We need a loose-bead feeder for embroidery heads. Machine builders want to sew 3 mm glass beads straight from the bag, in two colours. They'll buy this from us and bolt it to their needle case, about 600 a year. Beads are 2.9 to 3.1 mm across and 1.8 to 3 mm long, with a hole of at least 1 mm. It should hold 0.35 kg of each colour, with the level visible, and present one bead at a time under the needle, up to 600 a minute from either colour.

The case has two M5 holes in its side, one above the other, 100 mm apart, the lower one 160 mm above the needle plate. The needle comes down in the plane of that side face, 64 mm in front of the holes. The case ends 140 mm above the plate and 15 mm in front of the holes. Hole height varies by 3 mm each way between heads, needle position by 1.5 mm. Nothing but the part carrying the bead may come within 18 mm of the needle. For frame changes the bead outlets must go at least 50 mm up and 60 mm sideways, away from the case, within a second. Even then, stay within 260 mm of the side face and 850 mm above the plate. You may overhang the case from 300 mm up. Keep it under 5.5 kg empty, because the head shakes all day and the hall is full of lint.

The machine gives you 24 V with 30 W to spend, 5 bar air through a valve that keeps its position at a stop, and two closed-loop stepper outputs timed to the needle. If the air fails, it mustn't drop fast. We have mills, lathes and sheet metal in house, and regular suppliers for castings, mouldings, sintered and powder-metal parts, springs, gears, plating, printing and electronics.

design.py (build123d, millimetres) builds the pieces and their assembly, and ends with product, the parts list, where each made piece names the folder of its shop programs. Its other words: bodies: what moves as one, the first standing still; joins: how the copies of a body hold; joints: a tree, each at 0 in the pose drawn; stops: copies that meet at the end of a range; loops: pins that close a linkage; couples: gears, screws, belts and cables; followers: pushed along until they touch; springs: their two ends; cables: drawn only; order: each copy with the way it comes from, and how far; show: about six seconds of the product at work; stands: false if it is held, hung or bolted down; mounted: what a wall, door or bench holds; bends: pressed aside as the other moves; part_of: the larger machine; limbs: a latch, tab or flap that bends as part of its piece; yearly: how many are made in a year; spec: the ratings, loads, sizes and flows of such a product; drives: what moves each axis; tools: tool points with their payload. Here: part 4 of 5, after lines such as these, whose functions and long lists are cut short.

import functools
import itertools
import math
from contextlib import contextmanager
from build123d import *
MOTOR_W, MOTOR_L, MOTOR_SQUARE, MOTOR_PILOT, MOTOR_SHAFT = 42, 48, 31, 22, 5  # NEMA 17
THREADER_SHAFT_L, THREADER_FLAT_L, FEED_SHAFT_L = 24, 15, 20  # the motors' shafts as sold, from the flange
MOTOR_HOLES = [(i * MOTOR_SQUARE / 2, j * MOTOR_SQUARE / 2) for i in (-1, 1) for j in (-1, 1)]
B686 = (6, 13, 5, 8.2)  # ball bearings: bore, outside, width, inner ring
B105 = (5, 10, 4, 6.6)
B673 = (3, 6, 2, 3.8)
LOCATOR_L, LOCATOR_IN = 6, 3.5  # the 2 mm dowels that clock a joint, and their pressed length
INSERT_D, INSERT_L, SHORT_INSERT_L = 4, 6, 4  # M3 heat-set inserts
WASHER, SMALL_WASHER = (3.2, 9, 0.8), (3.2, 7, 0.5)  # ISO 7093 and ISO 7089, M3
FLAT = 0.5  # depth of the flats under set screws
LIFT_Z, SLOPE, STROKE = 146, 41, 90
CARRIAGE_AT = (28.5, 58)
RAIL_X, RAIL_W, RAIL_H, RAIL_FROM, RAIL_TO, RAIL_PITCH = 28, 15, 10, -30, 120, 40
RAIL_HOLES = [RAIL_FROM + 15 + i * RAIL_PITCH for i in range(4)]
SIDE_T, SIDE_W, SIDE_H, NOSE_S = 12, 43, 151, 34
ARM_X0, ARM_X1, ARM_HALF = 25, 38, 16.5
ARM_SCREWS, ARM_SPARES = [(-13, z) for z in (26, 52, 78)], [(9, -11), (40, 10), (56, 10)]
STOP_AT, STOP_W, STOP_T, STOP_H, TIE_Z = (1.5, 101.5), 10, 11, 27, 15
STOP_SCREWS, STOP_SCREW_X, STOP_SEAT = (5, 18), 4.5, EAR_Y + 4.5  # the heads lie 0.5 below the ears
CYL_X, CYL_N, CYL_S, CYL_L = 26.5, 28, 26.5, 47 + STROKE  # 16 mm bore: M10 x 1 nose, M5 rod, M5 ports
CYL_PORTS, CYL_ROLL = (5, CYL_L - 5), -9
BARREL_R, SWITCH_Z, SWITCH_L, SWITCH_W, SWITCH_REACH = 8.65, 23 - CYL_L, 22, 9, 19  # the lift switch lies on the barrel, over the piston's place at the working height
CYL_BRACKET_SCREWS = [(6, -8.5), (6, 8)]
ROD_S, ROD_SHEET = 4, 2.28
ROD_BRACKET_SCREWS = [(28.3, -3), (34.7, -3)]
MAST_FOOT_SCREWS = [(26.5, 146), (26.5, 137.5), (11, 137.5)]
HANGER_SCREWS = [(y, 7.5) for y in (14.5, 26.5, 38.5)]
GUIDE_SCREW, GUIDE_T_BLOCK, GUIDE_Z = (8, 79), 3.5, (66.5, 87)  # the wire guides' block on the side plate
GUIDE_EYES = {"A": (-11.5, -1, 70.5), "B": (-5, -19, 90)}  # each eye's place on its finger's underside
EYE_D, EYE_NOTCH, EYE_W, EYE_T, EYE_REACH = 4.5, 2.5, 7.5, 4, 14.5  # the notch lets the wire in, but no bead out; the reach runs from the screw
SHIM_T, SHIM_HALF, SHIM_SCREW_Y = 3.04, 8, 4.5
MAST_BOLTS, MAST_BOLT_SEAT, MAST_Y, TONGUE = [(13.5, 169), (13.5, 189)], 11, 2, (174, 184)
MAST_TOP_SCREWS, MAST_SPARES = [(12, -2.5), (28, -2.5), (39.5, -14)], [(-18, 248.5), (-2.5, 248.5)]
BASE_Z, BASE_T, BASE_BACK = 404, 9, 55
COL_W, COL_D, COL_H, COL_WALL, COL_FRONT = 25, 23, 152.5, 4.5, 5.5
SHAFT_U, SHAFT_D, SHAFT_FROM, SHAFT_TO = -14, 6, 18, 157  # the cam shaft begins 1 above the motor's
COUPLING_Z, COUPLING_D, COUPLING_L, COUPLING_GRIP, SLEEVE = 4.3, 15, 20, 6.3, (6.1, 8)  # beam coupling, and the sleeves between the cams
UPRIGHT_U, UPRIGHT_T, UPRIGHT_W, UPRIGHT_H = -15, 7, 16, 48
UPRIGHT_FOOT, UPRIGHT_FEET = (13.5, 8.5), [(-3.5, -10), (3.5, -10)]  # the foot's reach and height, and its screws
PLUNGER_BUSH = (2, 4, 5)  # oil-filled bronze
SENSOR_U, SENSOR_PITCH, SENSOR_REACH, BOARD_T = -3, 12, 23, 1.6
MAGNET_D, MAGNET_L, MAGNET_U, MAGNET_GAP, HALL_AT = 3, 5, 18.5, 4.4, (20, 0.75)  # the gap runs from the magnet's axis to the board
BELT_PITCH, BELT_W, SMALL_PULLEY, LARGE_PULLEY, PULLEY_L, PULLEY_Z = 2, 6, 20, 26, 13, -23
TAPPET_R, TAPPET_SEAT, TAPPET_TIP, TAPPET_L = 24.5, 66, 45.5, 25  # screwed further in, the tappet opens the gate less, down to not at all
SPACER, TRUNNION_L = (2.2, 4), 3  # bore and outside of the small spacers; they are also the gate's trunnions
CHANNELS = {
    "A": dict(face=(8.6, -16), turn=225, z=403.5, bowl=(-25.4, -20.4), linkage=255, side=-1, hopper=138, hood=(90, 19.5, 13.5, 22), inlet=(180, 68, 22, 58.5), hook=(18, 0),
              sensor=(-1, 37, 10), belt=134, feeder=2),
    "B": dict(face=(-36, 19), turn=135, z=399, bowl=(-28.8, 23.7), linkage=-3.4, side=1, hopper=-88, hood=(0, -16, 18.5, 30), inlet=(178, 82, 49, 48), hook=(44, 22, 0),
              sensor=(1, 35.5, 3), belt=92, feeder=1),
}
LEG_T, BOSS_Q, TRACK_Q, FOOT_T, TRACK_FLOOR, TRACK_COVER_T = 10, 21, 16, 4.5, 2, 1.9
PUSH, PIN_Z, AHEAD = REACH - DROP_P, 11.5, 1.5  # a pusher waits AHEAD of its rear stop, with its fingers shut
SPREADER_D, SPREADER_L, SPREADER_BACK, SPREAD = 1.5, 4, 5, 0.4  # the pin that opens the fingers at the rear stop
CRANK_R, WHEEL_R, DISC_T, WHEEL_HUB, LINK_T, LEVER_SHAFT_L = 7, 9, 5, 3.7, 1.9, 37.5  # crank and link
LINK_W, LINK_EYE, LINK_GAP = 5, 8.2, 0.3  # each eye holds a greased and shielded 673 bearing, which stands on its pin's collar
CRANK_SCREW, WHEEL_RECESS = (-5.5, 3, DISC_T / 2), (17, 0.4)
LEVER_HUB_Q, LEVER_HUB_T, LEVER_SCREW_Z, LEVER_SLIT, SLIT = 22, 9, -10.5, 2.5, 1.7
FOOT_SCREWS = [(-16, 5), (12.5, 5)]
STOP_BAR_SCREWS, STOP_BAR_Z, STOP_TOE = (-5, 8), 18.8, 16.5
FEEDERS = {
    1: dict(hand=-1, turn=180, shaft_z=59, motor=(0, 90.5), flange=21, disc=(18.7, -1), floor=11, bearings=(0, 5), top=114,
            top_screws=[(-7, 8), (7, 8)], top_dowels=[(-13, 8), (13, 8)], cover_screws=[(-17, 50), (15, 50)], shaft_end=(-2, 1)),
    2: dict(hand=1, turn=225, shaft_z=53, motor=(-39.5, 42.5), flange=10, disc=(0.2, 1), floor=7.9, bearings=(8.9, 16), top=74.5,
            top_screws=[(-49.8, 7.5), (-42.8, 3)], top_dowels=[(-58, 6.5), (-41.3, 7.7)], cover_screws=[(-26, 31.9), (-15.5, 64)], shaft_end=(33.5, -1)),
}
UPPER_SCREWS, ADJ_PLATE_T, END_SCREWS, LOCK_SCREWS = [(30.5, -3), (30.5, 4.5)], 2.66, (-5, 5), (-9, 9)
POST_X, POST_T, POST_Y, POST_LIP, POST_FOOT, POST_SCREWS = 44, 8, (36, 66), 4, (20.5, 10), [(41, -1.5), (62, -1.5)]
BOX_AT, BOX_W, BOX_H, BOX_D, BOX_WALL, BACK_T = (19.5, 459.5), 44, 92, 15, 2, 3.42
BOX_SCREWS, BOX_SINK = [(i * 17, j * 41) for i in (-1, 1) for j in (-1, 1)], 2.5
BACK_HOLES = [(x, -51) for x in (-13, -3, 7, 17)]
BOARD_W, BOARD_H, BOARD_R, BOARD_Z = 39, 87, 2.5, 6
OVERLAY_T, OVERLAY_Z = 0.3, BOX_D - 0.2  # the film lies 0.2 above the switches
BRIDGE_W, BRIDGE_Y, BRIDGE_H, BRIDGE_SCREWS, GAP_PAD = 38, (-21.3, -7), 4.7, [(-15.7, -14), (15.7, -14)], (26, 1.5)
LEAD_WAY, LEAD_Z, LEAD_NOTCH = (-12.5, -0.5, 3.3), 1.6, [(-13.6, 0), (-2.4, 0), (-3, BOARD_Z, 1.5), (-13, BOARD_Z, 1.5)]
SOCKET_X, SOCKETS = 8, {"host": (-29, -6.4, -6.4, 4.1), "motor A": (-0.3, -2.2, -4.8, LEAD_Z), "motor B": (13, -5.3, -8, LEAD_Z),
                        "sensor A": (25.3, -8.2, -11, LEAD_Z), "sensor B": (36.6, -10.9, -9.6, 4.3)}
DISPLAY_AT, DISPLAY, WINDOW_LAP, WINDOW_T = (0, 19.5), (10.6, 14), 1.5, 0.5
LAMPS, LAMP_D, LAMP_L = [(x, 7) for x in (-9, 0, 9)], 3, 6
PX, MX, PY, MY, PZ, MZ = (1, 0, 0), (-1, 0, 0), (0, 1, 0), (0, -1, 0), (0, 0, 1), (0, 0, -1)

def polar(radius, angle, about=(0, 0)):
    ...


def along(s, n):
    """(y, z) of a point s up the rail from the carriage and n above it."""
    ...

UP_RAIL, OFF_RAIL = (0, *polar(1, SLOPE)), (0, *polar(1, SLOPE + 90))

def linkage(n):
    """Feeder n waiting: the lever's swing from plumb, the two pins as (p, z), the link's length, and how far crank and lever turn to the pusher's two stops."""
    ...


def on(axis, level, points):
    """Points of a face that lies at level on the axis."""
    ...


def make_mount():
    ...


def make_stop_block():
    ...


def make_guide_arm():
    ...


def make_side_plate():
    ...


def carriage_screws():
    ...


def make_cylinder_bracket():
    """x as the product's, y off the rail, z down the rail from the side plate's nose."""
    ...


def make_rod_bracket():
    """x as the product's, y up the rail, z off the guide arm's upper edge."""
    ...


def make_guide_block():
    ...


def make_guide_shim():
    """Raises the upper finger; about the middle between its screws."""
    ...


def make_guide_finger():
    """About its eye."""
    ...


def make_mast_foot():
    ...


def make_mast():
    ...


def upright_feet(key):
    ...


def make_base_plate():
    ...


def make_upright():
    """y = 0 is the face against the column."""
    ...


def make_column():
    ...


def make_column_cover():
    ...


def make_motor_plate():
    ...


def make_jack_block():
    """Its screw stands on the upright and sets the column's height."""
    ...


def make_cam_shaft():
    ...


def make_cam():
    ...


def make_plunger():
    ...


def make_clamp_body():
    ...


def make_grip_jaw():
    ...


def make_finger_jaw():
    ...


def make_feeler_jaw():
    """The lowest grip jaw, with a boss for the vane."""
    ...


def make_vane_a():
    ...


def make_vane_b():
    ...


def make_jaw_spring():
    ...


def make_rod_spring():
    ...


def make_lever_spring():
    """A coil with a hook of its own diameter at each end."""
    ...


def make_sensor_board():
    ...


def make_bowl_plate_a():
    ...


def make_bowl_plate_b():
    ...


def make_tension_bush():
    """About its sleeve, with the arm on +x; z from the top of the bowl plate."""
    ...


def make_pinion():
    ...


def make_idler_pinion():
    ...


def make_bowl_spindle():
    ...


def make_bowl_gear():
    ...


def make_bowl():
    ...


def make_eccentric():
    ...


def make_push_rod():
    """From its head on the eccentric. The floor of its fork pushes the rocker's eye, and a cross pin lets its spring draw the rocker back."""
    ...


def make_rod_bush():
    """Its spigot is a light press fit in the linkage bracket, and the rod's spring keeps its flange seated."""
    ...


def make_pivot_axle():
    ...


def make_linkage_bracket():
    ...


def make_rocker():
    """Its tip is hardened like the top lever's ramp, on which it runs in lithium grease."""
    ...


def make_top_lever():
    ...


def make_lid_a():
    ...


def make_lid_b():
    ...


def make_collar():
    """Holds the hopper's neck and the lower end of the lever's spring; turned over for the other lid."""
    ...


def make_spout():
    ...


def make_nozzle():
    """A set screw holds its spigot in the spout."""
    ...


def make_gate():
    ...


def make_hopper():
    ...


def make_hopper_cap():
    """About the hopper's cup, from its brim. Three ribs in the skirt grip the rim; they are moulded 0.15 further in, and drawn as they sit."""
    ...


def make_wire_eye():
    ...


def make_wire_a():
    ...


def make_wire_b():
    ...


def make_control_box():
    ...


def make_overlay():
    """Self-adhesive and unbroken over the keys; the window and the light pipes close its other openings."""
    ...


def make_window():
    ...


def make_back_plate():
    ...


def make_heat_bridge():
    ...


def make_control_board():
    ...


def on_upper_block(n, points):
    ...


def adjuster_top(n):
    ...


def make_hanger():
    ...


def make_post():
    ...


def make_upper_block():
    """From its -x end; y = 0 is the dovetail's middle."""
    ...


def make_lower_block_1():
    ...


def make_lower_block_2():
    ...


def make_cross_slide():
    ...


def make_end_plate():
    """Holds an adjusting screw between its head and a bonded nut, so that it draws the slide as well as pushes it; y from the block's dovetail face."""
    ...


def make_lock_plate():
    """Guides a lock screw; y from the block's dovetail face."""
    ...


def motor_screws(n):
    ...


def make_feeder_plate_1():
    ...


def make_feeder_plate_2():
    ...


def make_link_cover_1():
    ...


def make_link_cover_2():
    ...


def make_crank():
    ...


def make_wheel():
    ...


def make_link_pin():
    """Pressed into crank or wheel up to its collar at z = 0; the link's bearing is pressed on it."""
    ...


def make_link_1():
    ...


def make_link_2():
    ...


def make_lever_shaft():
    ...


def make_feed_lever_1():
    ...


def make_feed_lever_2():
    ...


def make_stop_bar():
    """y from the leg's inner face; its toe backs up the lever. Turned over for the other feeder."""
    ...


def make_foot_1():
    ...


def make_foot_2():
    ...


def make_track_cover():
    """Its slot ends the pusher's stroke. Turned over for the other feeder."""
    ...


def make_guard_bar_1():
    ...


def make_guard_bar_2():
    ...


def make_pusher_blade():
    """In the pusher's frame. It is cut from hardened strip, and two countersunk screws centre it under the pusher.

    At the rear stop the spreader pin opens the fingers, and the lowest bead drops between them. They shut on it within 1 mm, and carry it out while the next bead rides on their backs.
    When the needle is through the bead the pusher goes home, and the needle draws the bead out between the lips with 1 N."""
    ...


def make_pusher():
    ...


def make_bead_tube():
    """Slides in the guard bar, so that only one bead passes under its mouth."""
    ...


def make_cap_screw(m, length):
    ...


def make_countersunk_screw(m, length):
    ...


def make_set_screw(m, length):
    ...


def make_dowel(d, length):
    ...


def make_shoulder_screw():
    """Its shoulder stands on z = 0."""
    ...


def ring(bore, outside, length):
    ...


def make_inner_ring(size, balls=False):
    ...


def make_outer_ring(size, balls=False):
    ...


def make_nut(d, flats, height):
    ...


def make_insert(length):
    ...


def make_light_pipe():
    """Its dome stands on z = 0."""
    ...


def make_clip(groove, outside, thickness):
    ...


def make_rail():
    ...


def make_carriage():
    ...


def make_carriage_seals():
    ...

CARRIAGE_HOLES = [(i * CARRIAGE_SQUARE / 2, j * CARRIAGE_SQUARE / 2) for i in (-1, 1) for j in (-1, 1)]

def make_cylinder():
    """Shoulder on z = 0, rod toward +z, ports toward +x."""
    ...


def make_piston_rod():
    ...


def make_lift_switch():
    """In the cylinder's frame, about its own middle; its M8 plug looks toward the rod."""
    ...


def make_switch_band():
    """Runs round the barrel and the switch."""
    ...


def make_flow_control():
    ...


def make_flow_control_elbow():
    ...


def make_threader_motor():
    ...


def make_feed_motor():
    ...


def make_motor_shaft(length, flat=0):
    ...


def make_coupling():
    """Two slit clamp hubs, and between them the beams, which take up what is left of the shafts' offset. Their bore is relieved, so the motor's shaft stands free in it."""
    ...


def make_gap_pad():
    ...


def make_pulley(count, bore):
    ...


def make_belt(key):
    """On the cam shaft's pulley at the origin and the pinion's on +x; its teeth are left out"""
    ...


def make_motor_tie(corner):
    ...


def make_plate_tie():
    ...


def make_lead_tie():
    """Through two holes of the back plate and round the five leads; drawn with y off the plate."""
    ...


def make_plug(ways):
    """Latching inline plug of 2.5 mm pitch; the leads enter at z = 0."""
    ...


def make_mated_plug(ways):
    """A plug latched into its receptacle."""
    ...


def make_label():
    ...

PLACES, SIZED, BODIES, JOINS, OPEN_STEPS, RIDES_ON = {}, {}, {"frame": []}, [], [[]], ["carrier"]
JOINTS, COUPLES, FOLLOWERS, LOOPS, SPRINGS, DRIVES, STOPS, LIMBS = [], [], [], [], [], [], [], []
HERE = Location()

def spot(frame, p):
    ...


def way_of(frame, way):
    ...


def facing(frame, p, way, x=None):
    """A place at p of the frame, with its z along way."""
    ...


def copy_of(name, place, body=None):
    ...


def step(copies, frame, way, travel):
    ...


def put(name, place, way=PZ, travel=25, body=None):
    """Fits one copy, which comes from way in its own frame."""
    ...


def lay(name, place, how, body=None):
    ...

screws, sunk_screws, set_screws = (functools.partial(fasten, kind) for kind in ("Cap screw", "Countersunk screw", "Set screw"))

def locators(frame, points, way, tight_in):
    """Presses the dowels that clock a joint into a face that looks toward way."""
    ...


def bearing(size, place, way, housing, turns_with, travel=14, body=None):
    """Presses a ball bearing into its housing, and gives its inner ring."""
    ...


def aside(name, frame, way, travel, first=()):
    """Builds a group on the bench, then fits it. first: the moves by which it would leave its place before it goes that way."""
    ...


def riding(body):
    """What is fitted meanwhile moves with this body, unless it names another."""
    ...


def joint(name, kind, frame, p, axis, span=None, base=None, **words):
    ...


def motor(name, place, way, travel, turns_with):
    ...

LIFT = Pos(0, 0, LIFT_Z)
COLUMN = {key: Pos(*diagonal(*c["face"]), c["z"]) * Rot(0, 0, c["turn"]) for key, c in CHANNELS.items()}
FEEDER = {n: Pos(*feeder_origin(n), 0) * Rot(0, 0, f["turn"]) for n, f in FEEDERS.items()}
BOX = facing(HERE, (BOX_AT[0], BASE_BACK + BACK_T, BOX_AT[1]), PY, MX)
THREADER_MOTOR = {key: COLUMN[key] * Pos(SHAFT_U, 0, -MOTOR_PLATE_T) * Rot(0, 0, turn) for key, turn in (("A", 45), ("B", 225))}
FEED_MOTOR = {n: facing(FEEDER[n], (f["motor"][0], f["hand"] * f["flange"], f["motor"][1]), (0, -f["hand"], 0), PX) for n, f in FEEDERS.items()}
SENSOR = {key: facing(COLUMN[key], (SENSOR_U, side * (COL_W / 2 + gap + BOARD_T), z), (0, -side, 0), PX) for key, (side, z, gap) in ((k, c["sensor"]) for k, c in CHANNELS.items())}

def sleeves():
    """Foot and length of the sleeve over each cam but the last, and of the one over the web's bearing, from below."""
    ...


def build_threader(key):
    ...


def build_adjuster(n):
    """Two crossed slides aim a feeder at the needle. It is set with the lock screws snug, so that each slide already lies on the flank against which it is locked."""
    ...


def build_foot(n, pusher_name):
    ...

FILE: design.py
def build_feeder(n):
    f, frame, k = FEEDERS[n], FEEDER[n], linkage(n)
    h, (q_disc, to_link), shaft_at = f["hand"], f["disc"], (0, f["shaft_z"])
    crank_name, link_name, lever_name, pusher_name = (f"{part} {n}" for part in ("feed", "link", "feed lever", "pusher"))
    inward, outward, linkward = (0, h, 0), (0, -h, 0), (0, h * to_link, 0)
    point = lambda pz, q: (pz[0], h * q, pz[1])
    toward = lambda a, b: (b[0] - a[0], 0, b[1] - a[1])
    crank_at = facing(frame, point(f["motor"], q_disc), linkward, toward(f["motor"], k["crank_pin"]))
    wheel_at = facing(frame, point(shaft_at, q_disc), linkward, toward(shaft_at, k["wheel_pin"]))
    shaft_place = facing(frame, point(shaft_at, f["shaft_end"][0]), (0, h * f["shaft_end"][1], 0), toward(shaft_at, k["wheel_pin"]))
    q_link, pin_at = q_disc + to_link * (DISC_T + LINK_GAP + (B673[2] - LINK_T) / 2), (AHEAD - PUSH / 2, h * TRACK_Q, PIN_Z)
    link_at = facing(frame, point(k["crank_pin"], q_link), linkward, toward(k["crank_pin"], k["wheel_pin"]))
    wheel_pin, crank_pin = wheel_at * Pos(WHEEL_R, 0, DISC_T), crank_at * Pos(CRANK_R, 0, DISC_T)
    with aside(f"feeder {n}", HERE, MZ, 70):
        plate = put(f"Feeder plate {n}", frame)
        press_bearing = lambda q: bearing("686", facing(frame, point(shaft_at, q), inward), MZ if n == 1 else PZ, plate, lever_name, 20)
        rings = [press_bearing(q) for q in (f["bearings"][::-1] if n == 1 else f["bearings"][:1])]
        locators(frame, [(p, h * q, f["top"]) for p, q in f["top_dowels"]], PZ, plate)
        with aside(f"feed linkage {n}", wheel_at, MZ, 40):  # pinned together on the bench
            shaft = put("Lever shaft", shaft_place, body=lever_name)
            wheel = put("Wheel", wheel_at, MZ, 25, lever_name)
            set_screws(3, 8, wheel_at, [(FLAT - SHAFT_D / 2 - 8, 0, DISC_T / 2)], MX, lever_name)
            pins = [put("Link pin", wheel_pin, PZ, 8, lever_name)]
            with aside(link_name, link_at, PZ, 35):
                eyes = put(f"Link {n}", link_at, body=link_name)
                races = [bearing("673", at * Pos(0, 0, LINK_GAP), PZ, eyes, body, 4, link_name) for at, body in ((wheel_pin, lever_name), (crank_pin, crank_name))]
            with aside(f"crank {n}", crank_at, MZ, 10):
                crank = put("Crank", crank_at, body=crank_name)
                pins.append(put("Link pin", crank_pin, PZ, 8, crank_name))
            JOINS.extend([pin, other, "press"] for pin, other in zip(2 * pins, [wheel, crank, *races]))
        if n == 1:
            put("Clip 4", shaft_place * Pos(0, 0, 1.27), MX, 8, lever_name)
        else:
            rings.append(press_bearing(f["bearings"][1]))  # after the shaft, so that an anvil has reached the first
        JOINS.extend([inner, shaft, "press"] for inner in rings)
        pair = motor("Feed motor", FEED_MOTOR[n], MZ, FEED_SHAFT_L + 2, crank_name)
        sink = 5 if n == 1 else 4
        screws(3, f["flange"] - sink + 4, frame, [point(p, sink) for p in motor_screws(n)], outward)
        screws(2, 8, crank_at, [CRANK_SCREW], PY, crank_name)
        JOINS.extend([[crank, pair[1], "clamp"], [lay("Feed motor tie", FEED_MOTOR[n] * Pos(0, 0, -17) * Rot(0, 0, 90), "tied"), pair[0], "tie"]])
        put(f"Link cover {n}", frame * Pos(0, -BOSS_Q if n == 1 else 0, 0), MY, 18)
        screws(2, 5, frame, [point(p, BOSS_Q if n == 1 else 0) for p in f["cover_screws"]], MY)
        put("Stop bar", facing(frame, (0, h * LEG_T, STOP_BAR_Z), (0, 0, h), PX), PY)
        screws(2.5, 8, frame, [(p, h * (LEG_T + 1.4), STOP_BAR_Z) for p in STOP_BAR_SCREWS], inward)
        lever_at = frame * Pos(0, 0, f["shaft_z"]) * Rot(0, k["swing"], 0)
        JOINS.append([put(f"Feed lever {n}", lever_at, inward, 25, lever_name), shaft, "clamp"])
        screws(3, 10, lever_at, [(5, h * (LEVER_HUB_Q + LEVER_HUB_T / 2), LEVER_SCREW_Z)], PX, lever_name)
        with aside(f"foot {n}", lever_at, MZ, 15):
            build_foot(n, pusher_name)
        sunk_screws(3, 10, frame, [(p, h * q, 0) for p, q in FOOT_SCREWS], MZ)
        build_adjuster(n)
    length, seat_z = (12, 6.5) if n == 1 else (16, POST_FOOT[1])
    screws(3, length, HERE, on("Z", adjuster_top(n) + seat_z, on_upper_block(n, UPPER_SCREWS)), PZ, "carrier")
    joint(crank_name, "hinge", frame, point(f["motor"], q_disc), MY, k["crank"])
    joint(link_name, "hinge", frame, point(k["crank_pin"], q_link), MY, [-50, 50], crank_name)
    joint(lever_name, "hinge", frame, point(shaft_at, q_disc), MY, k["lever"])
    joint(pusher_name, "slide", frame, pin_at, PX, [-AHEAD, PUSH - AHEAD])
    LOOPS.append({"between": [link_name, lever_name], "at": spot(frame, point(k["wheel_pin"], q_link)), "axis": way_of(frame, MY)})
    LOOPS.append({"between": [lever_name, pusher_name], "type": "slot", "at": spot(frame, pin_at), "axis": way_of(frame, MY), "along": way_of(lever_at, PZ)})
    DRIVES.append({"joint": crank_name, "by": pair, "rated": 0.15, "peak": 0.26, "speed": 3000, "brake": False})

def build_lift():
    rail = facing(LIFT, (RAIL_X, *CARRIAGE_AT), MX, UP_RAIL)
    edge = facing(LIFT, (0, *along(0, ARM_HALF)), OFF_RAIL, PX)
    nose = facing(LIFT, (0, *along(NOSE_S, 0)), [-v for v in UP_RAIL], PX)
    cylinder = facing(LIFT, (CYL_X, *along(CYL_S, CYL_N)), [-v for v in UP_RAIL], OFF_RAIL)
    put("Mount", LIFT, body="frame")
    for z in STOP_AT:
        put("Stop block", LIFT * Pos(0, 0, z), PY, body="frame")
        screws(4, 14, LIFT, [(STOP_SCREW_X, STOP_SEAT, z + dz) for dz in STOP_SCREWS], MY, "frame")
    with aside("guide", HERE, PX, 30):
        put("Guide arm", LIFT, body="frame")
        put("Rod bracket", edge, PY, body="frame")
        screws(3, 8, edge, on("Z", ROD_SHEET, ROD_BRACKET_SCREWS), PZ, "frame")
        put("Rail", rail, body="frame")
        screws(3, 12, rail, [(s, 0, RAIL_H - 4.5) for s in RAIL_HOLES], PZ, "frame")
        step([copy_of("Carriage", rail), copy_of("Carriage seals", rail)], rail, PX, 155)
    screws(4, 16, LIFT, on("X", ARM_X1 - 4.5, ARM_SCREWS), PX, "frame")
    with aside("carrier", HERE, MX, 110):
        plate = put("Side plate", LIFT)
        JOINS.append([put("Label", LIFT, MX), plate, "glue"])
        put("Mast foot", LIFT, PX)
        screws(4, 16, LIFT, on("X", 17.8, MAST_FOOT_SCREWS), PX)
        put("Hanger", LIFT, PX)
        screws(4, 14, LIFT, on("X", SIDE_T + 4, HANGER_SCREWS), PX)
        put("Post", LIFT, PX)
        screws(4, 16, LIFT, on("X", POST_X + POST_T, POST_SCREWS), PX)
        for n in FEEDERS:
            with riding(f"feeder {n}"):
                build_feeder(n)
    screws(3, 10, LIFT, on("X", 5.5, carriage_screws()), MX)
    JOINS.append([lay("Side plate tie", LIFT * Pos(0, 0, TIE_Z), "tied"), plate, "tie"])
    put("Cylinder bracket", nose, MZ, 30)
    screws(4, 10, nose, on("Z", -3, CYL_BRACKET_SCREWS), MZ)
    rod_face, off_rail = CYL_S - ROD_S, (*polar(1, -30), 0)
    put("Nose nut", cylinder * Pos(0, 0, 3) * Rot(0, 0, 30), off_rail, 20)
    put("Nut M5", cylinder * Pos(0, 0, rod_face - ROD_SHEET - 2.5) * Rot(0, 0, 30), off_rail, 20, "frame")
    barrel = cylinder * Rot(0, 0, CYL_ROLL)
    pair = [copy_of("Cylinder", barrel), copy_of("Piston rod", cylinder, "frame")]
    step(pair, cylinder, MZ, 35)
    put("Nut M5", cylinder * Pos(0, 0, rod_face) * Rot(0, 0, 30), PZ, 7, "frame")
    for z, turn in zip(CYL_PORTS, (MZ, PZ)):
        place = facing(barrel, (9, 0, -z), PX, turn)
        valve = [copy_of("Flow control", place), copy_of("Flow control elbow", place)]
        step(valve, place, PZ, 5)
        JOINS.append([*valve, "press"])
    switch_at = barrel * Pos(0, 0, SWITCH_Z)
    switch = put("Lift switch", switch_at, MY, 15)
    band = lay("Switch band", switch_at, "tied")
    JOINS.extend([band, held, "tie"] for held in (pair[0], switch))
    JOINTS.insert(0, {"name": "lift", "type": "slide", "on": "frame", "moves": "carrier", "at": spot(rail, (0, 0, RAIL_X - SIDE_T)), "axis": way_of(HERE, UP_RAIL), "range": [0, STROKE]})
    STOPS.extend([{"joint": "lift", "at": 0, "between": [plate, "Stop block-1"]}, {"joint": "lift", "at": STROKE, "between": pair}])
    DRIVES.insert(0, {"joint": "lift", "by": pair[::-1], "rated": 90, "peak": 100, "speed": 200, "brake": False})  # at 5 bar


def build_top():
    put("Guide block", LIFT, MX)
    screws(3, 10, LIFT, [(-GUIDE_T_BLOCK, *GUIDE_SCREW)], MX)
    shim = LIFT * Pos(GUIDE_EYES["B"][0], 0, GUIDE_Z[1])
    put("Guide shim", shim, MX)
    screws(2, 6, shim, [(0, SHIM_SCREW_Y, SHIM_T)], PZ)
    for key, length, seat_z in (("A", 6, GUIDE_EYES["A"][2]), ("B", 8, GUIDE_Z[1] + SHIM_T)):
        finger = LIFT * Pos(*GUIDE_EYES[key][:2], seat_z)
        put("Guide finger", finger, MX)
        screws(2.5, length, finger, [(0, EYE_REACH, EYE_T - 2)], PZ)
    put("Mast", LIFT, MY)
    screws(4, 14, LIFT, on("Y", MAST_BOLT_SEAT, MAST_BOLTS), PY)
    base = Pos(0, 0, BASE_Z)
    with aside("base", HERE, PZ, 20):
        put("Base plate", base)
        for key, c in CHANNELS.items():
            put("Upright", COLUMN[key] * Pos(UPRIGHT_U, -COL_W / 2, BASE_Z + BASE_T - c["z"]))
            screws(3, 16, base, on("Z", BASE_T + UPRIGHT_FOOT[1], upright_feet(key)), PZ)
    screws(4, 12, base, on("Z", BASE_T - 4.2, MAST_TOP_SCREWS), PZ)
    for key in CHANNELS:
        build_threader(key)
    back = put("Back plate", BOX)
    sunk_screws(3, 8, BOX, on("Z", 0, BACK_HOLES[2:]), PZ)
    bridge = put("Heat bridge", BOX)
    screws(2, 6, BOX, on("Z", BRIDGE_H - 2, BRIDGE_SCREWS), PZ)
    JOINS.append([put("Gap pad", BOX * Pos(0, 0, BRIDGE_H)), bridge, "glue"])
    step([copy_of("Board spacer", BOX * Pos(*p, 0)) for p in BOX_SCREWS], BOX, PZ, 10)
    put("Control board", BOX * Pos(0, 0, BOARD_Z))
    with aside("control box", BOX, PZ, 25):
        box = put("Control box", BOX)
        JOINS.append([put("Window", BOX * Pos(0, 0, OVERLAY_Z - WINDOW_T)), box, "glue"])
        JOINS.extend([put("Light pipe", BOX * Pos(*p, OVERLAY_Z), PZ, 8), box, "glue"] for p in LAMPS)
        JOINS.append([put("Overlay", BOX * Pos(0, 0, OVERLAY_Z)), box, "glue"])
    screws(2.5, 16, BOX, on("Z", BOX_D - BOX_SINK, BOX_SCREWS), PZ)
    JOINS.append([lay("Lead tie", facing(BOX, (0, BACK_HOLES[0][1], 0), MY, PX), "tied"), back, "tie"])
    for key in CHANNELS:
        lay(f"Wire {key}", COLUMN[key], "threaded")


CABLES, CORES = [], ["red", "yellow", "blue", "orange", "white", "green"]


def cable(d, points, finish="black rubber"):
    points = [Vector(p) for p in points]
    ways = [(points[min(i + 1, len(points) - 1)] - points[max(i - 1, 0)]).normalized() for i in range(len(points))]
    CABLES.append({"d": d, "finish": finish, "through": [[RIDES_ON[-1], spot(HERE, p), way_of(HERE, w)] for p, w in zip(points, ways)]})


def fan_out(mouth, plug, ways):
    for k, colour in enumerate(CORES[:ways]):
        cable(1.2, [mouth, spot(plug, (2.5 * (k - (ways - 1) / 2), 0, 0))], f"{colour} plastic")


def pigtail(d, points, ways, across=PZ, kind="Plug"):
    """A sleeved lead whose cores fan out, over its last stretch, into a plug."""
    cable(d, points[:-1])
    heading = (Vector(points[-1]) - Vector(points[-2])).normalized()
    plug = facing(HERE, points[-1], heading, (Vector(across) - heading * heading.dot(Vector(across))).normalized())
    put(f"{kind} {ways}", plug, PZ, 5)
    fan_out(points[-2], plug, ways)
    return plug


def leaving(socket):
    """A lead's way from its socket on the control board, under the heat bridge and out through the tie."""
    y, lane, x, z = SOCKETS[socket]
    level, under = (LEAD_Z, [BRIDGE_Y[1] - 2, BRIDGE_Y[0], BRIDGE_Y[0] - 3]) if y > BRIDGE_Y[1] else (z, [])
    points = [(SOCKET_X - 4.5, y, 3), (lane + 1.8, y - 1.8, level), *[(lane, at, level) for at in (y - 6, *under)], *[(x, at, z) for at in (-40, -BOX_H / 2 + 2, BACK_HOLES[0][1], -58)]]
    return [spot(BOX, p) for p in points]


def build_harness():
    socket_at = (0, MOTOR_W / 2 + 4, 4.5 - MOTOR_L)
    pigtail(3, [*leaving("host"), (32, 62, 388), (48, 54, 388), (60, 34, 400), (64, 0, 425), (59, -28, 452), (54, -46, 458), (48, -62, 459.5)], 5)  # supply and signals
    cable(3, [*leaving("motor A"), (38, 59, 381), (54, 46, 368), (52, 30, 355), spot(THREADER_MOTOR["A"], socket_at)])
    cable(3, [*leaving("motor B"), (42, 62, 383), (61, 44, 376), (62, 0, 360), (56, -20, 351), (44, -24.5, 348.5), spot(THREADER_MOTOR["B"], (8, MOTOR_W / 2 + 2.5, socket_at[2]))])
    cable(2.5, [*leaving("sensor A"), (36, 66, 393), (48, 56, 412), (36, 44, 440), *[spot(COLUMN["A"], p) for p in ((-35, -6, 41), (-30, -17, 43), (-22, -24.5, 43))],
                spot(SENSOR["A"], (-10, -SENSOR_PITCH / 2, -3.5))])
    for x, colour in ((1.27, "red"), (0, "yellow"), (-1.27, "green")):
        cable(1, [spot(SENSOR["A"], (u, v - SENSOR_PITCH / 2, z)) for u, v, z in ((-10, 0, -3.5), (x - 3, -x, -5.5), (x, 0, -2.5))], f"{colour} plastic")
    plug = pigtail(3.5, [spot(SENSOR["B"], (-1.5, -6, -2.5)), spot(SENSOR["B"], (-18, -3, -2)), (30, -73, 440), (48, -62, 451), (57, -48, 449), (60, -40, 439), (60, -38.5, 431)], 3, PX, "Mated plug")
    mate = facing(plug, (0, 0, 27), MZ, PX)
    fan_out(spot(mate, (0, 0, -7)), mate, 3)
    cable(2.5, [*leaving("sensor B"), (38, 68, 387), (58, 52, 383), (63, 16, 382), (60, -20, 386), spot(mate, (0, 0, -7))])
    sockets = {n: [spot(place, (-MOTOR_W / 2 - 3, y, z)) for y, z in ((3, -32), (-3, -40))] for n, place in FEED_MOTOR.items()}
    round_leg = lambda points: [spot(FEEDER[2], p) for p in points]
    with riding("feeder 1"):
        pigtail(4.5, [sockets[1][0], (63, 18, 98), (62, 28, 117), (46, 31, 129), (22, 35, 128), (8, 46, 113)], 4, PX)
        pigtail(4.5, [sockets[1][1], (66, 28, 86), (78, 52, 82), (82, 82, 88), (80, 96, 102), (79, 98, 113)], 6, PX)
    with riding("feeder 2"):
        pigtail(4.5, [sockets[2][0], *round_leg([(-78, 34, 46), (-80, 4, 52), (-60, -15, 60), (-36, -13, 66), (-19, -2, 72), (-13, 16, 70), (-11.5, 33, 61)])], 4)
        pigtail(4.5, [sockets[2][1], *round_leg([(-84, 44, 42), (-88, 8, 50), (-68, -19, 66), (-42, -20, 71), (-23, -9, 79), (-25, 5, 73), (-41, 16, 68.6), (-41, 23, 68.6)])], 6, (1, 0.15, 0))


build_lift()
build_top()
build_harness()

if __name__ == "__main__":
    assembly = Compound(children=[
        *[at * part for part in [make_mount()] for at in PLACES["Mount"]],  # Mount
        *[at * part for part in [make_stop_block()] for at in PLACES["Stop block"]],  # Stop block
        *[at * part for part in [make_guide_arm()] for at in PLACES["Guide arm"]],  # Guide arm
        *[at * part for part in [make_side_plate()] for at in PLACES["Side plate"]],  # Side plate
        *[at * part for part in [make_guide_block()] for at in PLACES["Guide block"]],  # Guide block
        *[at * part for part in [make_guide_finger()] for at in PLACES["Guide finger"]],  # Guide finger
        *[at * part for part in [make_guide_shim()] for at in PLACES["Guide shim"]],  # Guide shim
        *[at * part for part in [make_mast_foot()] for at in PLACES["Mast foot"]],  # Mast foot
        *[at * part for part in [make_mast()] for at in PLACES["Mast"]],  # Mast
        *[at * part for part in [make_base_plate()] for at in PLACES["Base plate"]],  # Base plate
        *[at * part for part in [make_upright()] for at in PLACES["Upright"]],  # Upright
        *[at * part for part in [make_column()] for at in PLACES["Column"]],  # Column
        *[at * part for part in [make_motor_plate()] for at in PLACES["Motor plate"]],  # Motor plate
        *[at * part for part in [make_bowl_plate_a()] for at in PLACES["Bowl plate A"]],  # Bowl plate A
        *[at * part for part in [make_bowl_plate_b()] for at in PLACES["Bowl plate B"]],  # Bowl plate B
        *[at * part for part in [make_nozzle()] for at in PLACES["Nozzle"]],  # Nozzle
        *[at * part for part in [make_hanger()] for at in PLACES["Hanger"]],  # Hanger
        *[at * part for part in [make_post()] for at in PLACES["Post"]],  # Post
        *[at * part for part in [make_upper_block()] for at in PLACES["Upper block"]],  # Upper block
        *[at * part for part in [make_lower_block_1()] for at in PLACES["Lower block 1"]],  # Lower block 1
        *[at * part for part in [make_lower_block_2()] for at in PLACES["Lower block 2"]],  # Lower block 2
        *[at * part for part in [make_feeder_plate_1()] for at in PLACES["Feeder plate 1"]],  # Feeder plate 1
        *[at * part for part in [make_feeder_plate_2()] for at in PLACES["Feeder plate 2"]],  # Feeder plate 2
        *[at * part for part in [make_wheel()] for at in PLACES["Wheel"]],  # Wheel
        *[at * part for part in [make_guard_bar_1()] for at in PLACES["Guard bar 1"]],  # Guard bar 1
        *[at * part for part in [make_guard_bar_2()] for at in PLACES["Guard bar 2"]],  # Guard bar 2
        *[at * part for part in [make_heat_bridge()] for at in PLACES["Heat bridge"]],  # Heat bridge
        *[at * part for part in [make_tension_bush()] for at in PLACES["Tension bush"]],  # Tension bush
        *[at * part for part in [make_column_cover()] for at in PLACES["Column cover"]],  # Column cover
        *[at * part for part in [make_back_plate()] for at in PLACES["Back plate"]],  # Back plate
        *[at * part for part in [make_cylinder_bracket()] for at in PLACES["Cylinder bracket"]],  # Cylinder bracket
        *[at * part for part in [make_rod_bracket()] for at in PLACES["Rod bracket"]],  # Rod bracket
        *[at * part for part in [make_cross_slide()] for at in PLACES["Cross slide"]],  # Cross slide
        *[at * part for part in [make_end_plate()] for at in PLACES["End plate"]],  # End plate
        *[at * part for part in [make_lock_plate()] for at in PLACES["Lock plate"]],  # Lock plate
        *[at * part for part in [make_link_cover_1()] for at in PLACES["Link cover 1"]],  # Link cover 1
        *[at * part for part in [make_link_cover_2()] for at in PLACES["Link cover 2"]],  # Link cover 2
        *[at * part for part in [make_cam_shaft()] for at in PLACES["Cam shaft"]],  # Cam shaft
        *[at * part for part in [make_lever_shaft()] for at in PLACES["Lever shaft"]],  # Lever shaft
        *[at * part for part in [make_bowl_spindle()] for at in PLACES["Bowl spindle"]],  # Bowl spindle
        *[at * part for part in [make_pinion()] for at in PLACES["Pinion"]],  # Pinion
        *[at * part for part in [make_idler_pinion()] for at in PLACES["Idler pinion"]],  # Idler pinion
        *[at * part for part in [make_push_rod()] for at in PLACES["Push rod"]],  # Push rod
        *[at * part for part in [make_eccentric()] for at in PLACES["Eccentric"]],  # Eccentric
        *[at * part for part in [make_crank()] for at in PLACES["Crank"]],  # Crank
        *[at * part for part in [make_feed_lever_1()] for at in PLACES["Feed lever 1"]],  # Feed lever 1
        *[at * part for part in [make_feed_lever_2()] for at in PLACES["Feed lever 2"]],  # Feed lever 2
        *[at * part for part in [make_stop_bar()] for at in PLACES["Stop bar"]],  # Stop bar
        *[at * part for part in [make_foot_1()] for at in PLACES["Foot 1"]],  # Foot 1
        *[at * part for part in [make_foot_2()] for at in PLACES["Foot 2"]],  # Foot 2
        *[at * part for part in [make_track_cover()] for at in PLACES["Track cover"]],  # Track cover
        *[at * part for part in [make_pusher()] for at in PLACES["Pusher"]],  # Pusher
        *[at * part for part in [make_pusher_blade()] for at in PLACES["Pusher blade"]],  # Pusher blade
        *[at * part for part in [make_cam()] for at in PLACES["Cam"]],  # Cam
        *[at * part for part in [make_plunger()] for at in PLACES["Plunger"]],  # Plunger
        *[at * part for part in [make_link_pin()] for at in PLACES["Link pin"]],  # Link pin
        *[at * part for part in [make_rocker()] for at in PLACES["Rocker"]],  # Rocker
        *[at * part for part in [make_top_lever()] for at in PLACES["Top lever"]],  # Top lever
        *[at * part for part in [make_link_1()] for at in PLACES["Link 1"]],  # Link 1
        *[at * part for part in [make_link_2()] for at in PLACES["Link 2"]],  # Link 2
        *[at * part for part in [make_bead_tube()] for at in PLACES["Bead tube"]],  # Bead tube
        *[at * part for part in [make_grip_jaw()] for at in PLACES["Grip jaw"]],  # Grip jaw
        *[at * part for part in [make_feeler_jaw()] for at in PLACES["Feeler jaw"]],  # Feeler jaw
        *[at * part for part in [make_vane_a()] for at in PLACES["Vane A"]],  # Vane A
        *[at * part for part in [make_vane_b()] for at in PLACES["Vane B"]],  # Vane B
        *[at * part for part in [make_finger_jaw()] for at in PLACES["Finger jaw"]],  # Finger jaw
        *[at * part for part in [make_clamp_body()] for at in PLACES["Clamp body"]],  # Clamp body
        *[at * part for part in [make_wire_a()] for at in PLACES["Wire A"]],  # Wire A
        *[at * part for part in [make_wire_b()] for at in PLACES["Wire B"]],  # Wire B
        *[at * part for part in [make_jaw_spring()] for at in PLACES["Jaw spring"]],  # Jaw spring
        *[at * part for part in [make_rod_spring()] for at in PLACES["Rod spring"]],  # Rod spring
        *[at * part for part in [make_lever_spring()] for at in PLACES["Lever spring"]],  # Lever spring
        *[at * part for part in [make_jack_block()] for at in PLACES["Jack block"]],  # Jack block
        *[at * part for part in [make_rod_bush()] for at in PLACES["Rod bush"]],  # Rod bush
        *[at * part for part in [make_pivot_axle()] for at in PLACES["Pivot axle"]],  # Pivot axle
        *[at * part for part in [make_bowl()] for at in PLACES["Bowl"]],  # Bowl
        *[at * part for part in [make_hopper()] for at in PLACES["Hopper"]],  # Hopper
        *[at * part for part in [make_hopper_cap()] for at in PLACES["Hopper cap"]],  # Hopper cap
        *[at * part for part in [make_linkage_bracket()] for at in PLACES["Linkage bracket"]],  # Linkage bracket
        *[at * part for part in [make_collar()] for at in PLACES["Collar"]],  # Collar
        *[at * part for part in [make_spout()] for at in PLACES["Spout"]],  # Spout
        *[at * part for part in [make_gate()] for at in PLACES["Gate"]],  # Gate
        *[at * part for part in [make_wire_eye()] for at in PLACES["Wire eye"]],  # Wire eye
        *[at * part for part in [make_lid_a()] for at in PLACES["Lid A"]],  # Lid A
        *[at * part for part in [make_lid_b()] for at in PLACES["Lid B"]],  # Lid B
        *[at * part for part in [make_bowl_gear()] for at in PLACES["Bowl gear"]],  # Bowl gear
        *[at * part for part in [make_control_box()] for at in PLACES["Control box"]],  # Control box
        *[at * part for part in [make_overlay()] for at in PLACES["Overlay"]],  # Overlay
        *[at * part for part in [make_window()] for at in PLACES["Window"]],  # Window
        *[at * part for part in [make_control_board()] for at in PLACES["Control board"]],  # Control board
        *[at * part for part in [make_sensor_board()] for at in PLACES["Sensor board"]],  # Sensor board
        *[at * part for part in [make_inner_ring(B686)] for at in PLACES["Bearing 686 inner ring"]],  # Bearing 686 inner ring
        *[at * part for part in [make_outer_ring(B686)] for at in PLACES["Bearing 686 outer ring"]],  # Bearing 686 outer ring
        *[at * part for part in [make_inner_ring(B105, balls=True)] for at in PLACES["Bearing MR105 inner ring"]],  # Bearing MR105 inner ring
        *[at * part for part in [make_outer_ring(B105, balls=True)] for at in PLACES["Bearing MR105 outer ring"]],  # Bearing MR105 outer ring
        *[at * part for part in [make_inner_ring(B673, balls=True)] for at in PLACES["Bearing 673 inner ring"]],  # Bearing 673 inner ring
        *[at * part for part in [make_outer_ring(B673, balls=True)] for at in PLACES["Bearing 673 outer ring"]],  # Bearing 673 outer ring
        *[at * part for part in [make_belt("A")] for at in PLACES["Belt A"]],  # Belt A
        *[at * part for part in [make_belt("B")] for at in PLACES["Belt B"]],  # Belt B
        *[at * part for part in [ring(2.7, 5, BOARD_Z)] for at in PLACES["Board spacer"]],  # Board spacer
        *[at * part for part in [ring(*SLEEVE, 8)] for at in PLACES["Cam sleeve 8"]],  # Cam sleeve 8
        *[at * part for part in [ring(*SLEEVE, 17.5)] for at in PLACES["Cam sleeve 17.5"]],  # Cam sleeve 17.5
        *[at * part for part in [ring(*SLEEVE, 21)] for at in PLACES["Cam sleeve 21"]],  # Cam sleeve 21
        *[at * part for part in [make_cap_screw(2.5, 10)] for at in PLACES["Cap screw M2.5x10"]],  # Cap screw M2.5x10
        *[at * part for part in [make_cap_screw(2.5, 12)] for at in PLACES["Cap screw M2.5x12"]],  # Cap screw M2.5x12
        *[at * part for part in [make_cap_screw(2.5, 14)] for at in PLACES["Cap screw M2.5x14"]],  # Cap screw M2.5x14
        *[at * part for part in [make_cap_screw(2.5, 16)] for at in PLACES["Cap screw M2.5x16"]],  # Cap screw M2.5x16
        *[at * part for part in [make_cap_screw(2.5, 5)] for at in PLACES["Cap screw M2.5x5"]],  # Cap screw M2.5x5
        *[at * part for part in [make_cap_screw(2.5, 6)] for at in PLACES["Cap screw M2.5x6"]],  # Cap screw M2.5x6
        *[at * part for part in [make_cap_screw(2.5, 8)] for at in PLACES["Cap screw M2.5x8"]],  # Cap screw M2.5x8
        *[at * part for part in [make_cap_screw(2, 12)] for at in PLACES["Cap screw M2x12"]],  # Cap screw M2x12
        *[at * part for part in [make_cap_screw(2, 16)] for at in PLACES["Cap screw M2x16"]],  # Cap screw M2x16
        *[at * part for part in [make_cap_screw(2, 5)] for at in PLACES["Cap screw M2x5"]],  # Cap screw M2x5
        *[at * part for part in [make_cap_screw(2, 6)] for at in PLACES["Cap screw M2x6"]],  # Cap screw M2x6
        *[at * part for part in [make_cap_screw(2, 8)] for at in PLACES["Cap screw M2x8"]],  # Cap screw M2x8
        *[at * part for part in [make_cap_screw(3, 10)] for at in PLACES["Cap screw M3x10"]],  # Cap screw M3x10
        *[at * part for part in [make_cap_screw(3, 12)] for at in PLACES["Cap screw M3x12"]],  # Cap screw M3x12
        *[at * part for part in [make_cap_screw(3, 16)] for at in PLACES["Cap screw M3x16"]],  # Cap screw M3x16
        *[at * part for part in [make_cap_screw(3, 20)] for at in PLACES["Cap screw M3x20"]],  # Cap screw M3x20
        *[at * part for part in [make_cap_screw(3, 25)] for at in PLACES["Cap screw M3x25"]],  # Cap screw M3x25
        *[at * part for part in [make_cap_screw(3, 30)] for at in PLACES["Cap screw M3x30"]],  # Cap screw M3x30
        *[at * part for part in [make_cap_screw(3, 6)] for at in PLACES["Cap screw M3x6"]],  # Cap screw M3x6
        *[at * part for part in [make_cap_screw(3, 8)] for at in PLACES["Cap screw M3x8"]],  # Cap screw M3x8
        *[at * part for part in [make_cap_screw(4, 10)] for at in PLACES["Cap screw M4x10"]],  # Cap screw M4x10
        *[at * part for part in [make_cap_screw(4, 12)] for at in PLACES["Cap screw M4x12"]],  # Cap screw M4x12
        *[at * part for part in [make_cap_screw(4, 14)] for at in PLACES["Cap screw M4x14"]],  # Cap screw M4x14
        *[at * part for part in [make_cap_screw(4, 16)] for at in PLACES["Cap screw M4x16"]],  # Cap screw M4x16
        *[at * part for part in [make_carriage()] for at in PLACES["Carriage"]],  # Carriage
        *[at * part for part in [make_carriage_seals()] for at in PLACES["Carriage seals"]],  # Carriage seals
        *[at * part for part in [make_clip(3.2, 7, 0.6)] for at in PLACES["Clip 3.2"]],  # Clip 3.2
        *[at * part for part in [make_clip(4, 9, 0.7)] for at in PLACES["Clip 4"]],  # Clip 4
        *[at * part for part in [make_countersunk_screw(2, 5)] for at in PLACES["Countersunk screw M2x5"]],  # Countersunk screw M2x5
        *[at * part for part in [make_countersunk_screw(3, 10)] for at in PLACES["Countersunk screw M3x10"]],  # Countersunk screw M3x10
        *[at * part for part in [make_countersunk_screw(3, 8)] for at in PLACES["Countersunk screw M3x8"]],  # Countersunk screw M3x8
        *[at * part for part in [make_coupling()] for at in PLACES["Coupling"]],  # Coupling
        *[at * part for part in [make_cylinder()] for at in PLACES["Cylinder"]],  # Cylinder
        *[at * part for part in [make_dowel(2, 10)] for at in PLACES["Dowel 2x10"]],  # Dowel 2x10
        *[at * part for part in [make_dowel(2, LOCATOR_L)] for at in PLACES["Dowel 2x6"]],  # Dowel 2x6
        *[at * part for part in [make_feed_motor()] for at in PLACES["Feed motor"]],  # Feed motor
        *[at * part for part in [make_motor_shaft(FEED_SHAFT_L)] for at in PLACES["Feed motor shaft"]],  # Feed motor shaft
        *[at * part for part in [make_motor_tie(4)] for at in PLACES["Feed motor tie"]],  # Feed motor tie
        *[at * part for part in [make_flow_control()] for at in PLACES["Flow control"]],  # Flow control
        *[at * part for part in [make_flow_control_elbow()] for at in PLACES["Flow control elbow"]],  # Flow control elbow
        *[at * part for part in [make_gap_pad()] for at in PLACES["Gap pad"]],  # Gap pad
        *[at * part for part in [make_insert(INSERT_L)] for at in PLACES["Insert M3"]],  # Insert M3
        *[at * part for part in [make_insert(SHORT_INSERT_L)] for at in PLACES["Short insert M3"]],  # Short insert M3
        *[at * part for part in [make_label()] for at in PLACES["Label"]],  # Label
        *[at * part for part in [make_lead_tie()] for at in PLACES["Lead tie"]],  # Lead tie
        *[at * part for part in [make_lift_switch()] for at in PLACES["Lift switch"]],  # Lift switch
        *[at * part for part in [make_light_pipe()] for at in PLACES["Light pipe"]],  # Light pipe
        *[at * part for part in [make_dowel(MAGNET_D, MAGNET_L)] for at in PLACES["Magnet"]],  # Magnet
        *[at * part for part in [make_mated_plug(3)] for at in PLACES["Mated plug 3"]],  # Mated plug 3
        *[at * part for part in [make_nut(10, 14, 4)] for at in PLACES["Nose nut"]],  # Nose nut
        *[at * part for part in [make_nut(2.5, 5, 2)] for at in PLACES["Nut M2.5"]],  # Nut M2.5
        *[at * part for part in [make_nut(3, 5.5, 1.5)] for at in PLACES["Nut M3"]],  # Nut M3
        *[at * part for part in [make_nut(5, 8, 2.5)] for at in PLACES["Nut M5"]],  # Nut M5
        *[at * part for part in [make_piston_rod()] for at in PLACES["Piston rod"]],  # Piston rod

        *[at * part for part in [make_shoulder_screw()] for at in PLACES["Shoulder screw"]],  # Shoulder screw
        *[at * part for part in [make_plug(4)] for at in PLACES["Plug 4"]],  # Plug 4
        *[at * part for part in [make_plug(5)] for at in PLACES["Plug 5"]],  # Plug 5
        *[at * part for part in [make_plug(6)] for at in PLACES["Plug 6"]],  # Plug 6
        *[at * part for part in [ring(*PLUNGER_BUSH)] for at in PLACES["Plunger bush"]],  # Plunger bush
        *[at * part for part in [make_pulley(SMALL_PULLEY, SHAFT_D)] for at in PLACES["Pulley 20"]],  # Pulley 20
        *[at * part for part in [make_pulley(LARGE_PULLEY, B105[0])] for at in PLACES["Pulley 26"]],  # Pulley 26
        *[at * part for part in [make_rail()] for at in PLACES["Rail"]],  # Rail
        *[at * part for part in [make_set_screw(2, 3)] for at in PLACES["Set screw M2x3"]],  # Set screw M2x3
        *[at * part for part in [make_set_screw(2.5, TAPPET_L)] for at in PLACES["Set screw M2.5x25"]],  # Set screw M2.5x25
        *[at * part for part in [make_set_screw(2.5, 3)] for at in PLACES["Set screw M2.5x3"]],  # Set screw M2.5x3
        *[at * part for part in [make_set_screw(2.5, 5)] for at in PLACES["Set screw M2.5x5"]],  # Set screw M2.5x5
        *[at * part for part in [make_set_screw(3, 16)] for at in PLACES["Set screw M3x16"]],  # Set screw M3x16
        *[at * part for part in [make_set_screw(3, 4)] for at in PLACES["Set screw M3x4"]],  # Set screw M3x4
        *[at * part for part in [make_set_screw(3, 6)] for at in PLACES["Set screw M3x6"]],  # Set screw M3x6
        *[at * part for part in [make_set_screw(3, 8)] for at in PLACES["Set screw M3x8"]],  # Set screw M3x8
        *[at * part for part in [make_plate_tie()] for at in PLACES["Side plate tie"]],  # Side plate tie
        *[at * part for part in [ring(*SPACER, 10)] for at in PLACES["Spacer 10"]],  # Spacer 10
        *[at * part for part in [ring(*SPACER, 3)] for at in PLACES["Spacer 3"]],  # Spacer 3
        *[at * part for part in [make_dowel(SPREADER_D, SPREADER_L)] for at in PLACES["Spreader pin"]],  # Spreader pin
        *[at * part for part in [make_switch_band()] for at in PLACES["Switch band"]],  # Switch band
        *[at * part for part in [make_threader_motor()] for at in PLACES["Threader motor"]],  # Threader motor
        *[at * part for part in [make_motor_shaft(THREADER_SHAFT_L, THREADER_FLAT_L)] for at in PLACES["Threader motor shaft"]],  # Threader motor shaft
        *[at * part for part in [make_motor_tie(6)] for at in PLACES["Threader motor tie"]],  # Threader motor tie
        *[at * part for part in [ring(*WASHER)] for at in PLACES["Washer M3"]],  # Washer M3
        *[at * part for part in [ring(*SMALL_WASHER)] for at in PLACES["Small washer M3"]],  # Small washer M3
    ])


def made(folder, material, finish, **more):
    return {"folder": folder, "material": material, "finish": finish, **more}


def threads(male, d, pitch, ends):
    return [{"male": male, "d": d, "pitch": pitch, "from": list(a), "to": list(b)} for a, b in ends]


FAMILIES = [
    ("aluminium 6061-T6", "aluminium", ["Mount", "Stop block", "Guide arm", "Side plate", "Guide block", "Guide finger", "Mast foot", "Mast", "Base plate", "Upright", "Column", "Motor plate",
                                        "Bowl plate A", "Bowl plate B", "Nozzle", "Hanger", "Post", "Upper block", "Lower block 1", "Lower block 2", "Feeder plate 1", "Feeder plate 2", "Wheel", "Heat bridge",
                                        "Guard bar 1", "Guard bar 2", "Tension bush"]),
    ("aluminium 7075-T6", "aluminium", ["Cylinder bracket"]),
    ("aluminium 5052-H32", "#8d9094 paint", ["Column cover"]),
    ("aluminium 5052-H32", "aluminium", ["Back plate"]),
    ("mild steel S235", "nickel", ["Guide shim", "Rod bracket", "Cross slide", "End plate", "Lock plate", "Link cover 1", "Link cover 2"]),
    ("steel C45", "steel", ["Cam shaft", "Lever shaft", "Bowl spindle", "Pinion", "Idler pinion", "Push rod", "Link pin"]),
    ("steel C45", "nickel", ["Eccentric"]),
    ("steel C45", "blackened steel", ["Crank", "Feed lever 1", "Feed lever 2", "Stop bar", "Foot 1", "Foot 2", "Track cover"]),
    ("alloy steel 42CrMo4", "blackened steel", ["Pusher"]),
    ("spring steel", "blackened steel", ["Pusher blade"]),
    ("tool steel O1", "ground steel", ["Plunger"]),
    ("sintered steel", "steel", ["Cam"]),
    ("stainless steel 304", "stainless steel", ["Link 1", "Link 2", "Bead tube", "Grip jaw", "Feeler jaw", "Finger jaw", "Vane A", "Vane B"]),
    ("stainless steel 420", "stainless steel", ["Rocker", "Top lever"]),
    ("stainless steel 304", "#6f6a64 metal", ["Clamp body"]),
    ("stainless spring steel 301", "stainless steel", ["Wire A", "Wire B"]),
    ("spring steel", "steel", ["Jaw spring", "Rod spring", "Lever spring"]),
    ("brass C360", "brass", ["Jack block", "Rod bush", "Pivot axle"]),
    ("PC", "clear", ["Bowl", "Hopper", "Hopper cap", "Linkage bracket", "Collar", "Spout", "Gate", "Wire eye", "Lid A", "Lid B"]),
    ("acetal (POM)", "#e6dfc8 plastic", ["Bowl gear"]),
    ("ABS", "#f1e9df plastic", ["Control box"]),
    ("PET", "#6cc3dc plastic", ["Overlay"]),
    ("PET", "clear", ["Window"]),
    ("FR4", "black plastic", ["Control board"]),
    ("FR4", "green plastic", ["Sensor board"]),
]
MADE = {name: made(name.lower().replace(" ", "_"), material, finish) for material, finish, names in FAMILIES for name in names}
for name in ("Wire A", "Wire B"):
    MADE[name]["flexible"] = True

NEMA_THREADS = threads(False, 3, 0.5, [((*p, 0), (*p, -4.5)) for p in MOTOR_HOLES])
RAIL = "profile rail and carriage miniature 15, long, 150 long, 6.37 kN"
CYLINDER = f"round air cylinder 16 x {STROKE}, flat end, magnet in the piston, 100 N at 5 bar"
LIFT_SWITCH = "electronic cylinder switch, PNP, 24 V, M8 plug, with steel band for a round 16 mm cylinder"
FLOW_CONTROL = "meter-out flow control elbow M5, 4 mm tube, 10 bar"
THREADER_STEPPER = f"NEMA stepper motor 17, 42 x 48, D shaft 5 x {THREADER_SHAFT_L}, 1.2 A, 0.55 N m"
FEED_STEPPER = f"closed-loop NEMA stepper motor 17, 42 x 34 with encoder, round shaft 5 x {FEED_SHAFT_L}, 1.5 A, 0.3 N m"
# The head shakes: screws that go into metal carry a locking patch; those in polycarbonate go in dry.
BOUGHT = {
    **{name: {"bought": size, "finish": "nickel" if "screw" in name else "ground steel"} for name, size in SIZED.items()},
    **{name: {"bought": SIZED[name], "finish": "blackened steel"} for name in ("Countersunk screw M3x8", "Set screw M3x16")},
    "Rail": {"bought": RAIL, "material": "bearing steel", "finish": "blackened steel", "grams": 159},
    "Carriage": {"bought": RAIL, "material": "bearing steel", "finish": "ground steel", "grams": 88,
                 "threads": threads(False, 3, 0.5, [((*p, RAIL_X - SIDE_T), (*p, RAIL_X - SIDE_T - 4)) for p in CARRIAGE_HOLES])},
    "Carriage seals": {"bought": RAIL, "material": "POM", "finish": "#1d7a55 plastic", "grams": 4},
    "Cylinder": {"bought": CYLINDER, "material": "stainless steel 304 and aluminium", "finish": "stainless steel", "grams": 75,
                 "threads": threads(True, 10, 1, [((0, 0, 0), (0, 0, 8))]) + threads(False, 5, 0.8, [((9, 0, -z), (4.5, 0, -z)) for z in CYL_PORTS])},
    "Piston rod": {"bought": CYLINDER, "material": "stainless steel", "finish": "chrome", "grams": 30, "threads": threads(True, 5, 0.8, [((0, 0, 13), (0, 0, 28))])},
    "Nose nut": {"bought": "cylinder nose nut M10 x 1", "material": "steel", "finish": "nickel", "grams": 3, "threads": threads(False, 10, 1, [((0, 0, 0), (0, 0, 4))])},
    "Nut M2.5": {"bought": "ISO4032 M2.5"},
    "Nut M3": {"bought": "ISO4035 M3"},
    "Nut M5": {"bought": "ISO4035 M5"},
    "Flow control": {"bought": FLOW_CONTROL, "material": "brass", "finish": "nickel", "grams": 6, "threads": threads(True, 5, 0.8, [((0, 0, 0), (0, 0, -3.5))])},
    "Flow control elbow": {"bought": FLOW_CONTROL, "material": "PBT", "finish": "#ebe6dc plastic", "grams": 2},
    "Lift switch": {"bought": LIFT_SWITCH, "material": "PBT", "finish": "black plastic", "grams": 6},
    "Switch band": {"bought": LIFT_SWITCH, "material": "stainless steel 304", "finish": "stainless steel", "grams": 2, "flexible": True},
    "Threader motor": {"bought": THREADER_STEPPER, "material": "laminated steel", "finish": "black paint", "grams": 350, "threads": NEMA_THREADS},
    "Threader motor shaft": {"bought": THREADER_STEPPER, "material": "stainless steel 303", "finish": "ground steel", "grams": 5},
    "Feed motor": {"bought": FEED_STEPPER, "material": "laminated steel", "finish": "black paint", "grams": 270, "threads": NEMA_THREADS},
    "Feed motor shaft": {"bought": FEED_STEPPER, "material": "stainless steel 303", "finish": "ground steel", "grams": 5},
    "Coupling": {"bought": f"flexible beam coupling with clamp hubs and relieved bore 5 x 6, {COUPLING_D} x {COUPLING_L}, 0.6 N m", "material": "aluminium", "finish": "aluminium", "grams": 8},
    **{f"Pulley {count}": {"bought": f"timing pulley GT2, {count} teeth, 6 mm belt, bore {bore}", "material": "aluminium 6061", "finish": "aluminium", "grams": count / 5,
                           "threads": threads(False, 3, 0.5, [((-6.5, 0, 2.7), (-bore / 2, 0, 2.7))])}
       for count, bore in ((SMALL_PULLEY, SHAFT_D), (LARGE_PULLEY, B105[0]))},
    **{f"Belt {key}": {"bought": f"timing belt round-tooth 2 mm, 6 wide, endless, {c['belt']} long, {c['belt'] // BELT_PITCH} teeth", "material": "rubber", "finish": "black rubber",
                       "grams": 1, "flexible": True} for key, c in CHANNELS.items()},
    **{f"Bearing 686 {part} ring": {"bought": "BEARING 686"} for part in ("inner", "outer")},
    **{f"Bearing MR105 {part} ring": {"bought": "ball bearing MR105ZZ 5 x 10 x 4", "material": "bearing steel", "finish": "ground steel", "grams": 0.6} for part in ("inner", "outer")},
    **{f"Bearing 673 {part} ring": {"bought": "ball bearing 673ZZ 3 x 6 x 2", "material": "bearing steel", "finish": "ground steel", "grams": 0.1} for part in ("inner", "outer")},
    "Plunger bush": {"bought": "sintered bronze bush 2 x 4 x 5, oil-filled", "material": "sintered bronze", "finish": "brass", "grams": 0.3},
    **{f"Cam sleeve {length:g}": {"bought": f"spacer sleeve 6.1 x 8 x {length:g}", "material": "aluminium", "finish": "aluminium", "grams": round(0.057 * length, 2)} for _, length in sleeves()},
    "Spreader pin": {"bought": "hardened dowel pin 1.5 m6 x 4, steel, ISO 8734", "material": "steel", "finish": "ground steel", "grams": 0.06},
    "Shoulder screw": {"bought": "hardened socket shoulder screw 3 x 5, M2 x 3", "material": "alloy steel", "finish": "nickel", "grams": 0.6,
                       "threads": threads(True, 2, 0.4, [((0, 0, 0), (0, 0, -3))])},
    "Magnet": {"bought": f"MAGNET {MAGNET_D}x{MAGNET_L}"},
    "Light pipe": {"bought": f"panel light pipe {LAMP_D} x {LAMP_L}, domed, red", "material": "PC", "finish": "#b01818 plastic", "grams": 0.05},
    "Insert M3": {"bought": f"INSERT M3x{INSERT_L}"},
    "Short insert M3": {"bought": f"INSERT M3x{SHORT_INSERT_L}"},
    "Gap pad": {"bought": "self-adhesive thermal gap pad 26 x 14 x 1.5, 3 W/mK", "material": "silicone", "finish": "grey plastic", "grams": 1.5},
    "Cap screw M3x30": {"bought": "socket screw M3 x 30, threaded to the head", "material": "alloy steel", "finish": "nickel", "grams": 1.8,
                        "threads": threads(True, 3, 0.5, [((0, 0, 0), (0, 0, -30))])},
    "Set screw M2.5x25": {"bought": "socket stud M2.5 x 25, threaded throughout, flat end", "material": "alloy steel", "finish": "nickel", "grams": 0.7,
                          "threads": threads(True, 2.5, 0.45, [((0, 0, 0), (0, 0, -TAPPET_L))])},
    "Clip 3.2": {"bought": "DIN6799 3.2"},
    "Clip 4": {"bought": "DIN6799 4"},
    "Small washer M3": {"bought": "ISO7089 M3", "finish": "nickel"},
    "Washer M3": {"bought": "large washer ISO 7093 M3, 3.2 x 9 x 0.8", "material": "steel", "finish": "zinc steel", "grams": 0.35},
    **{f"Spacer {gap}": {"bought": f"spacer sleeve 2.2 x 4 x {gap}", "material": "brass", "finish": "nickel", "grams": 0.07 * gap} for gap in (3, 10)},
    "Board spacer": {"bought": f"spacer sleeve 2.7 x 5 x {BOARD_Z}", "material": "PA6", "finish": "white plastic", "grams": 0.1},
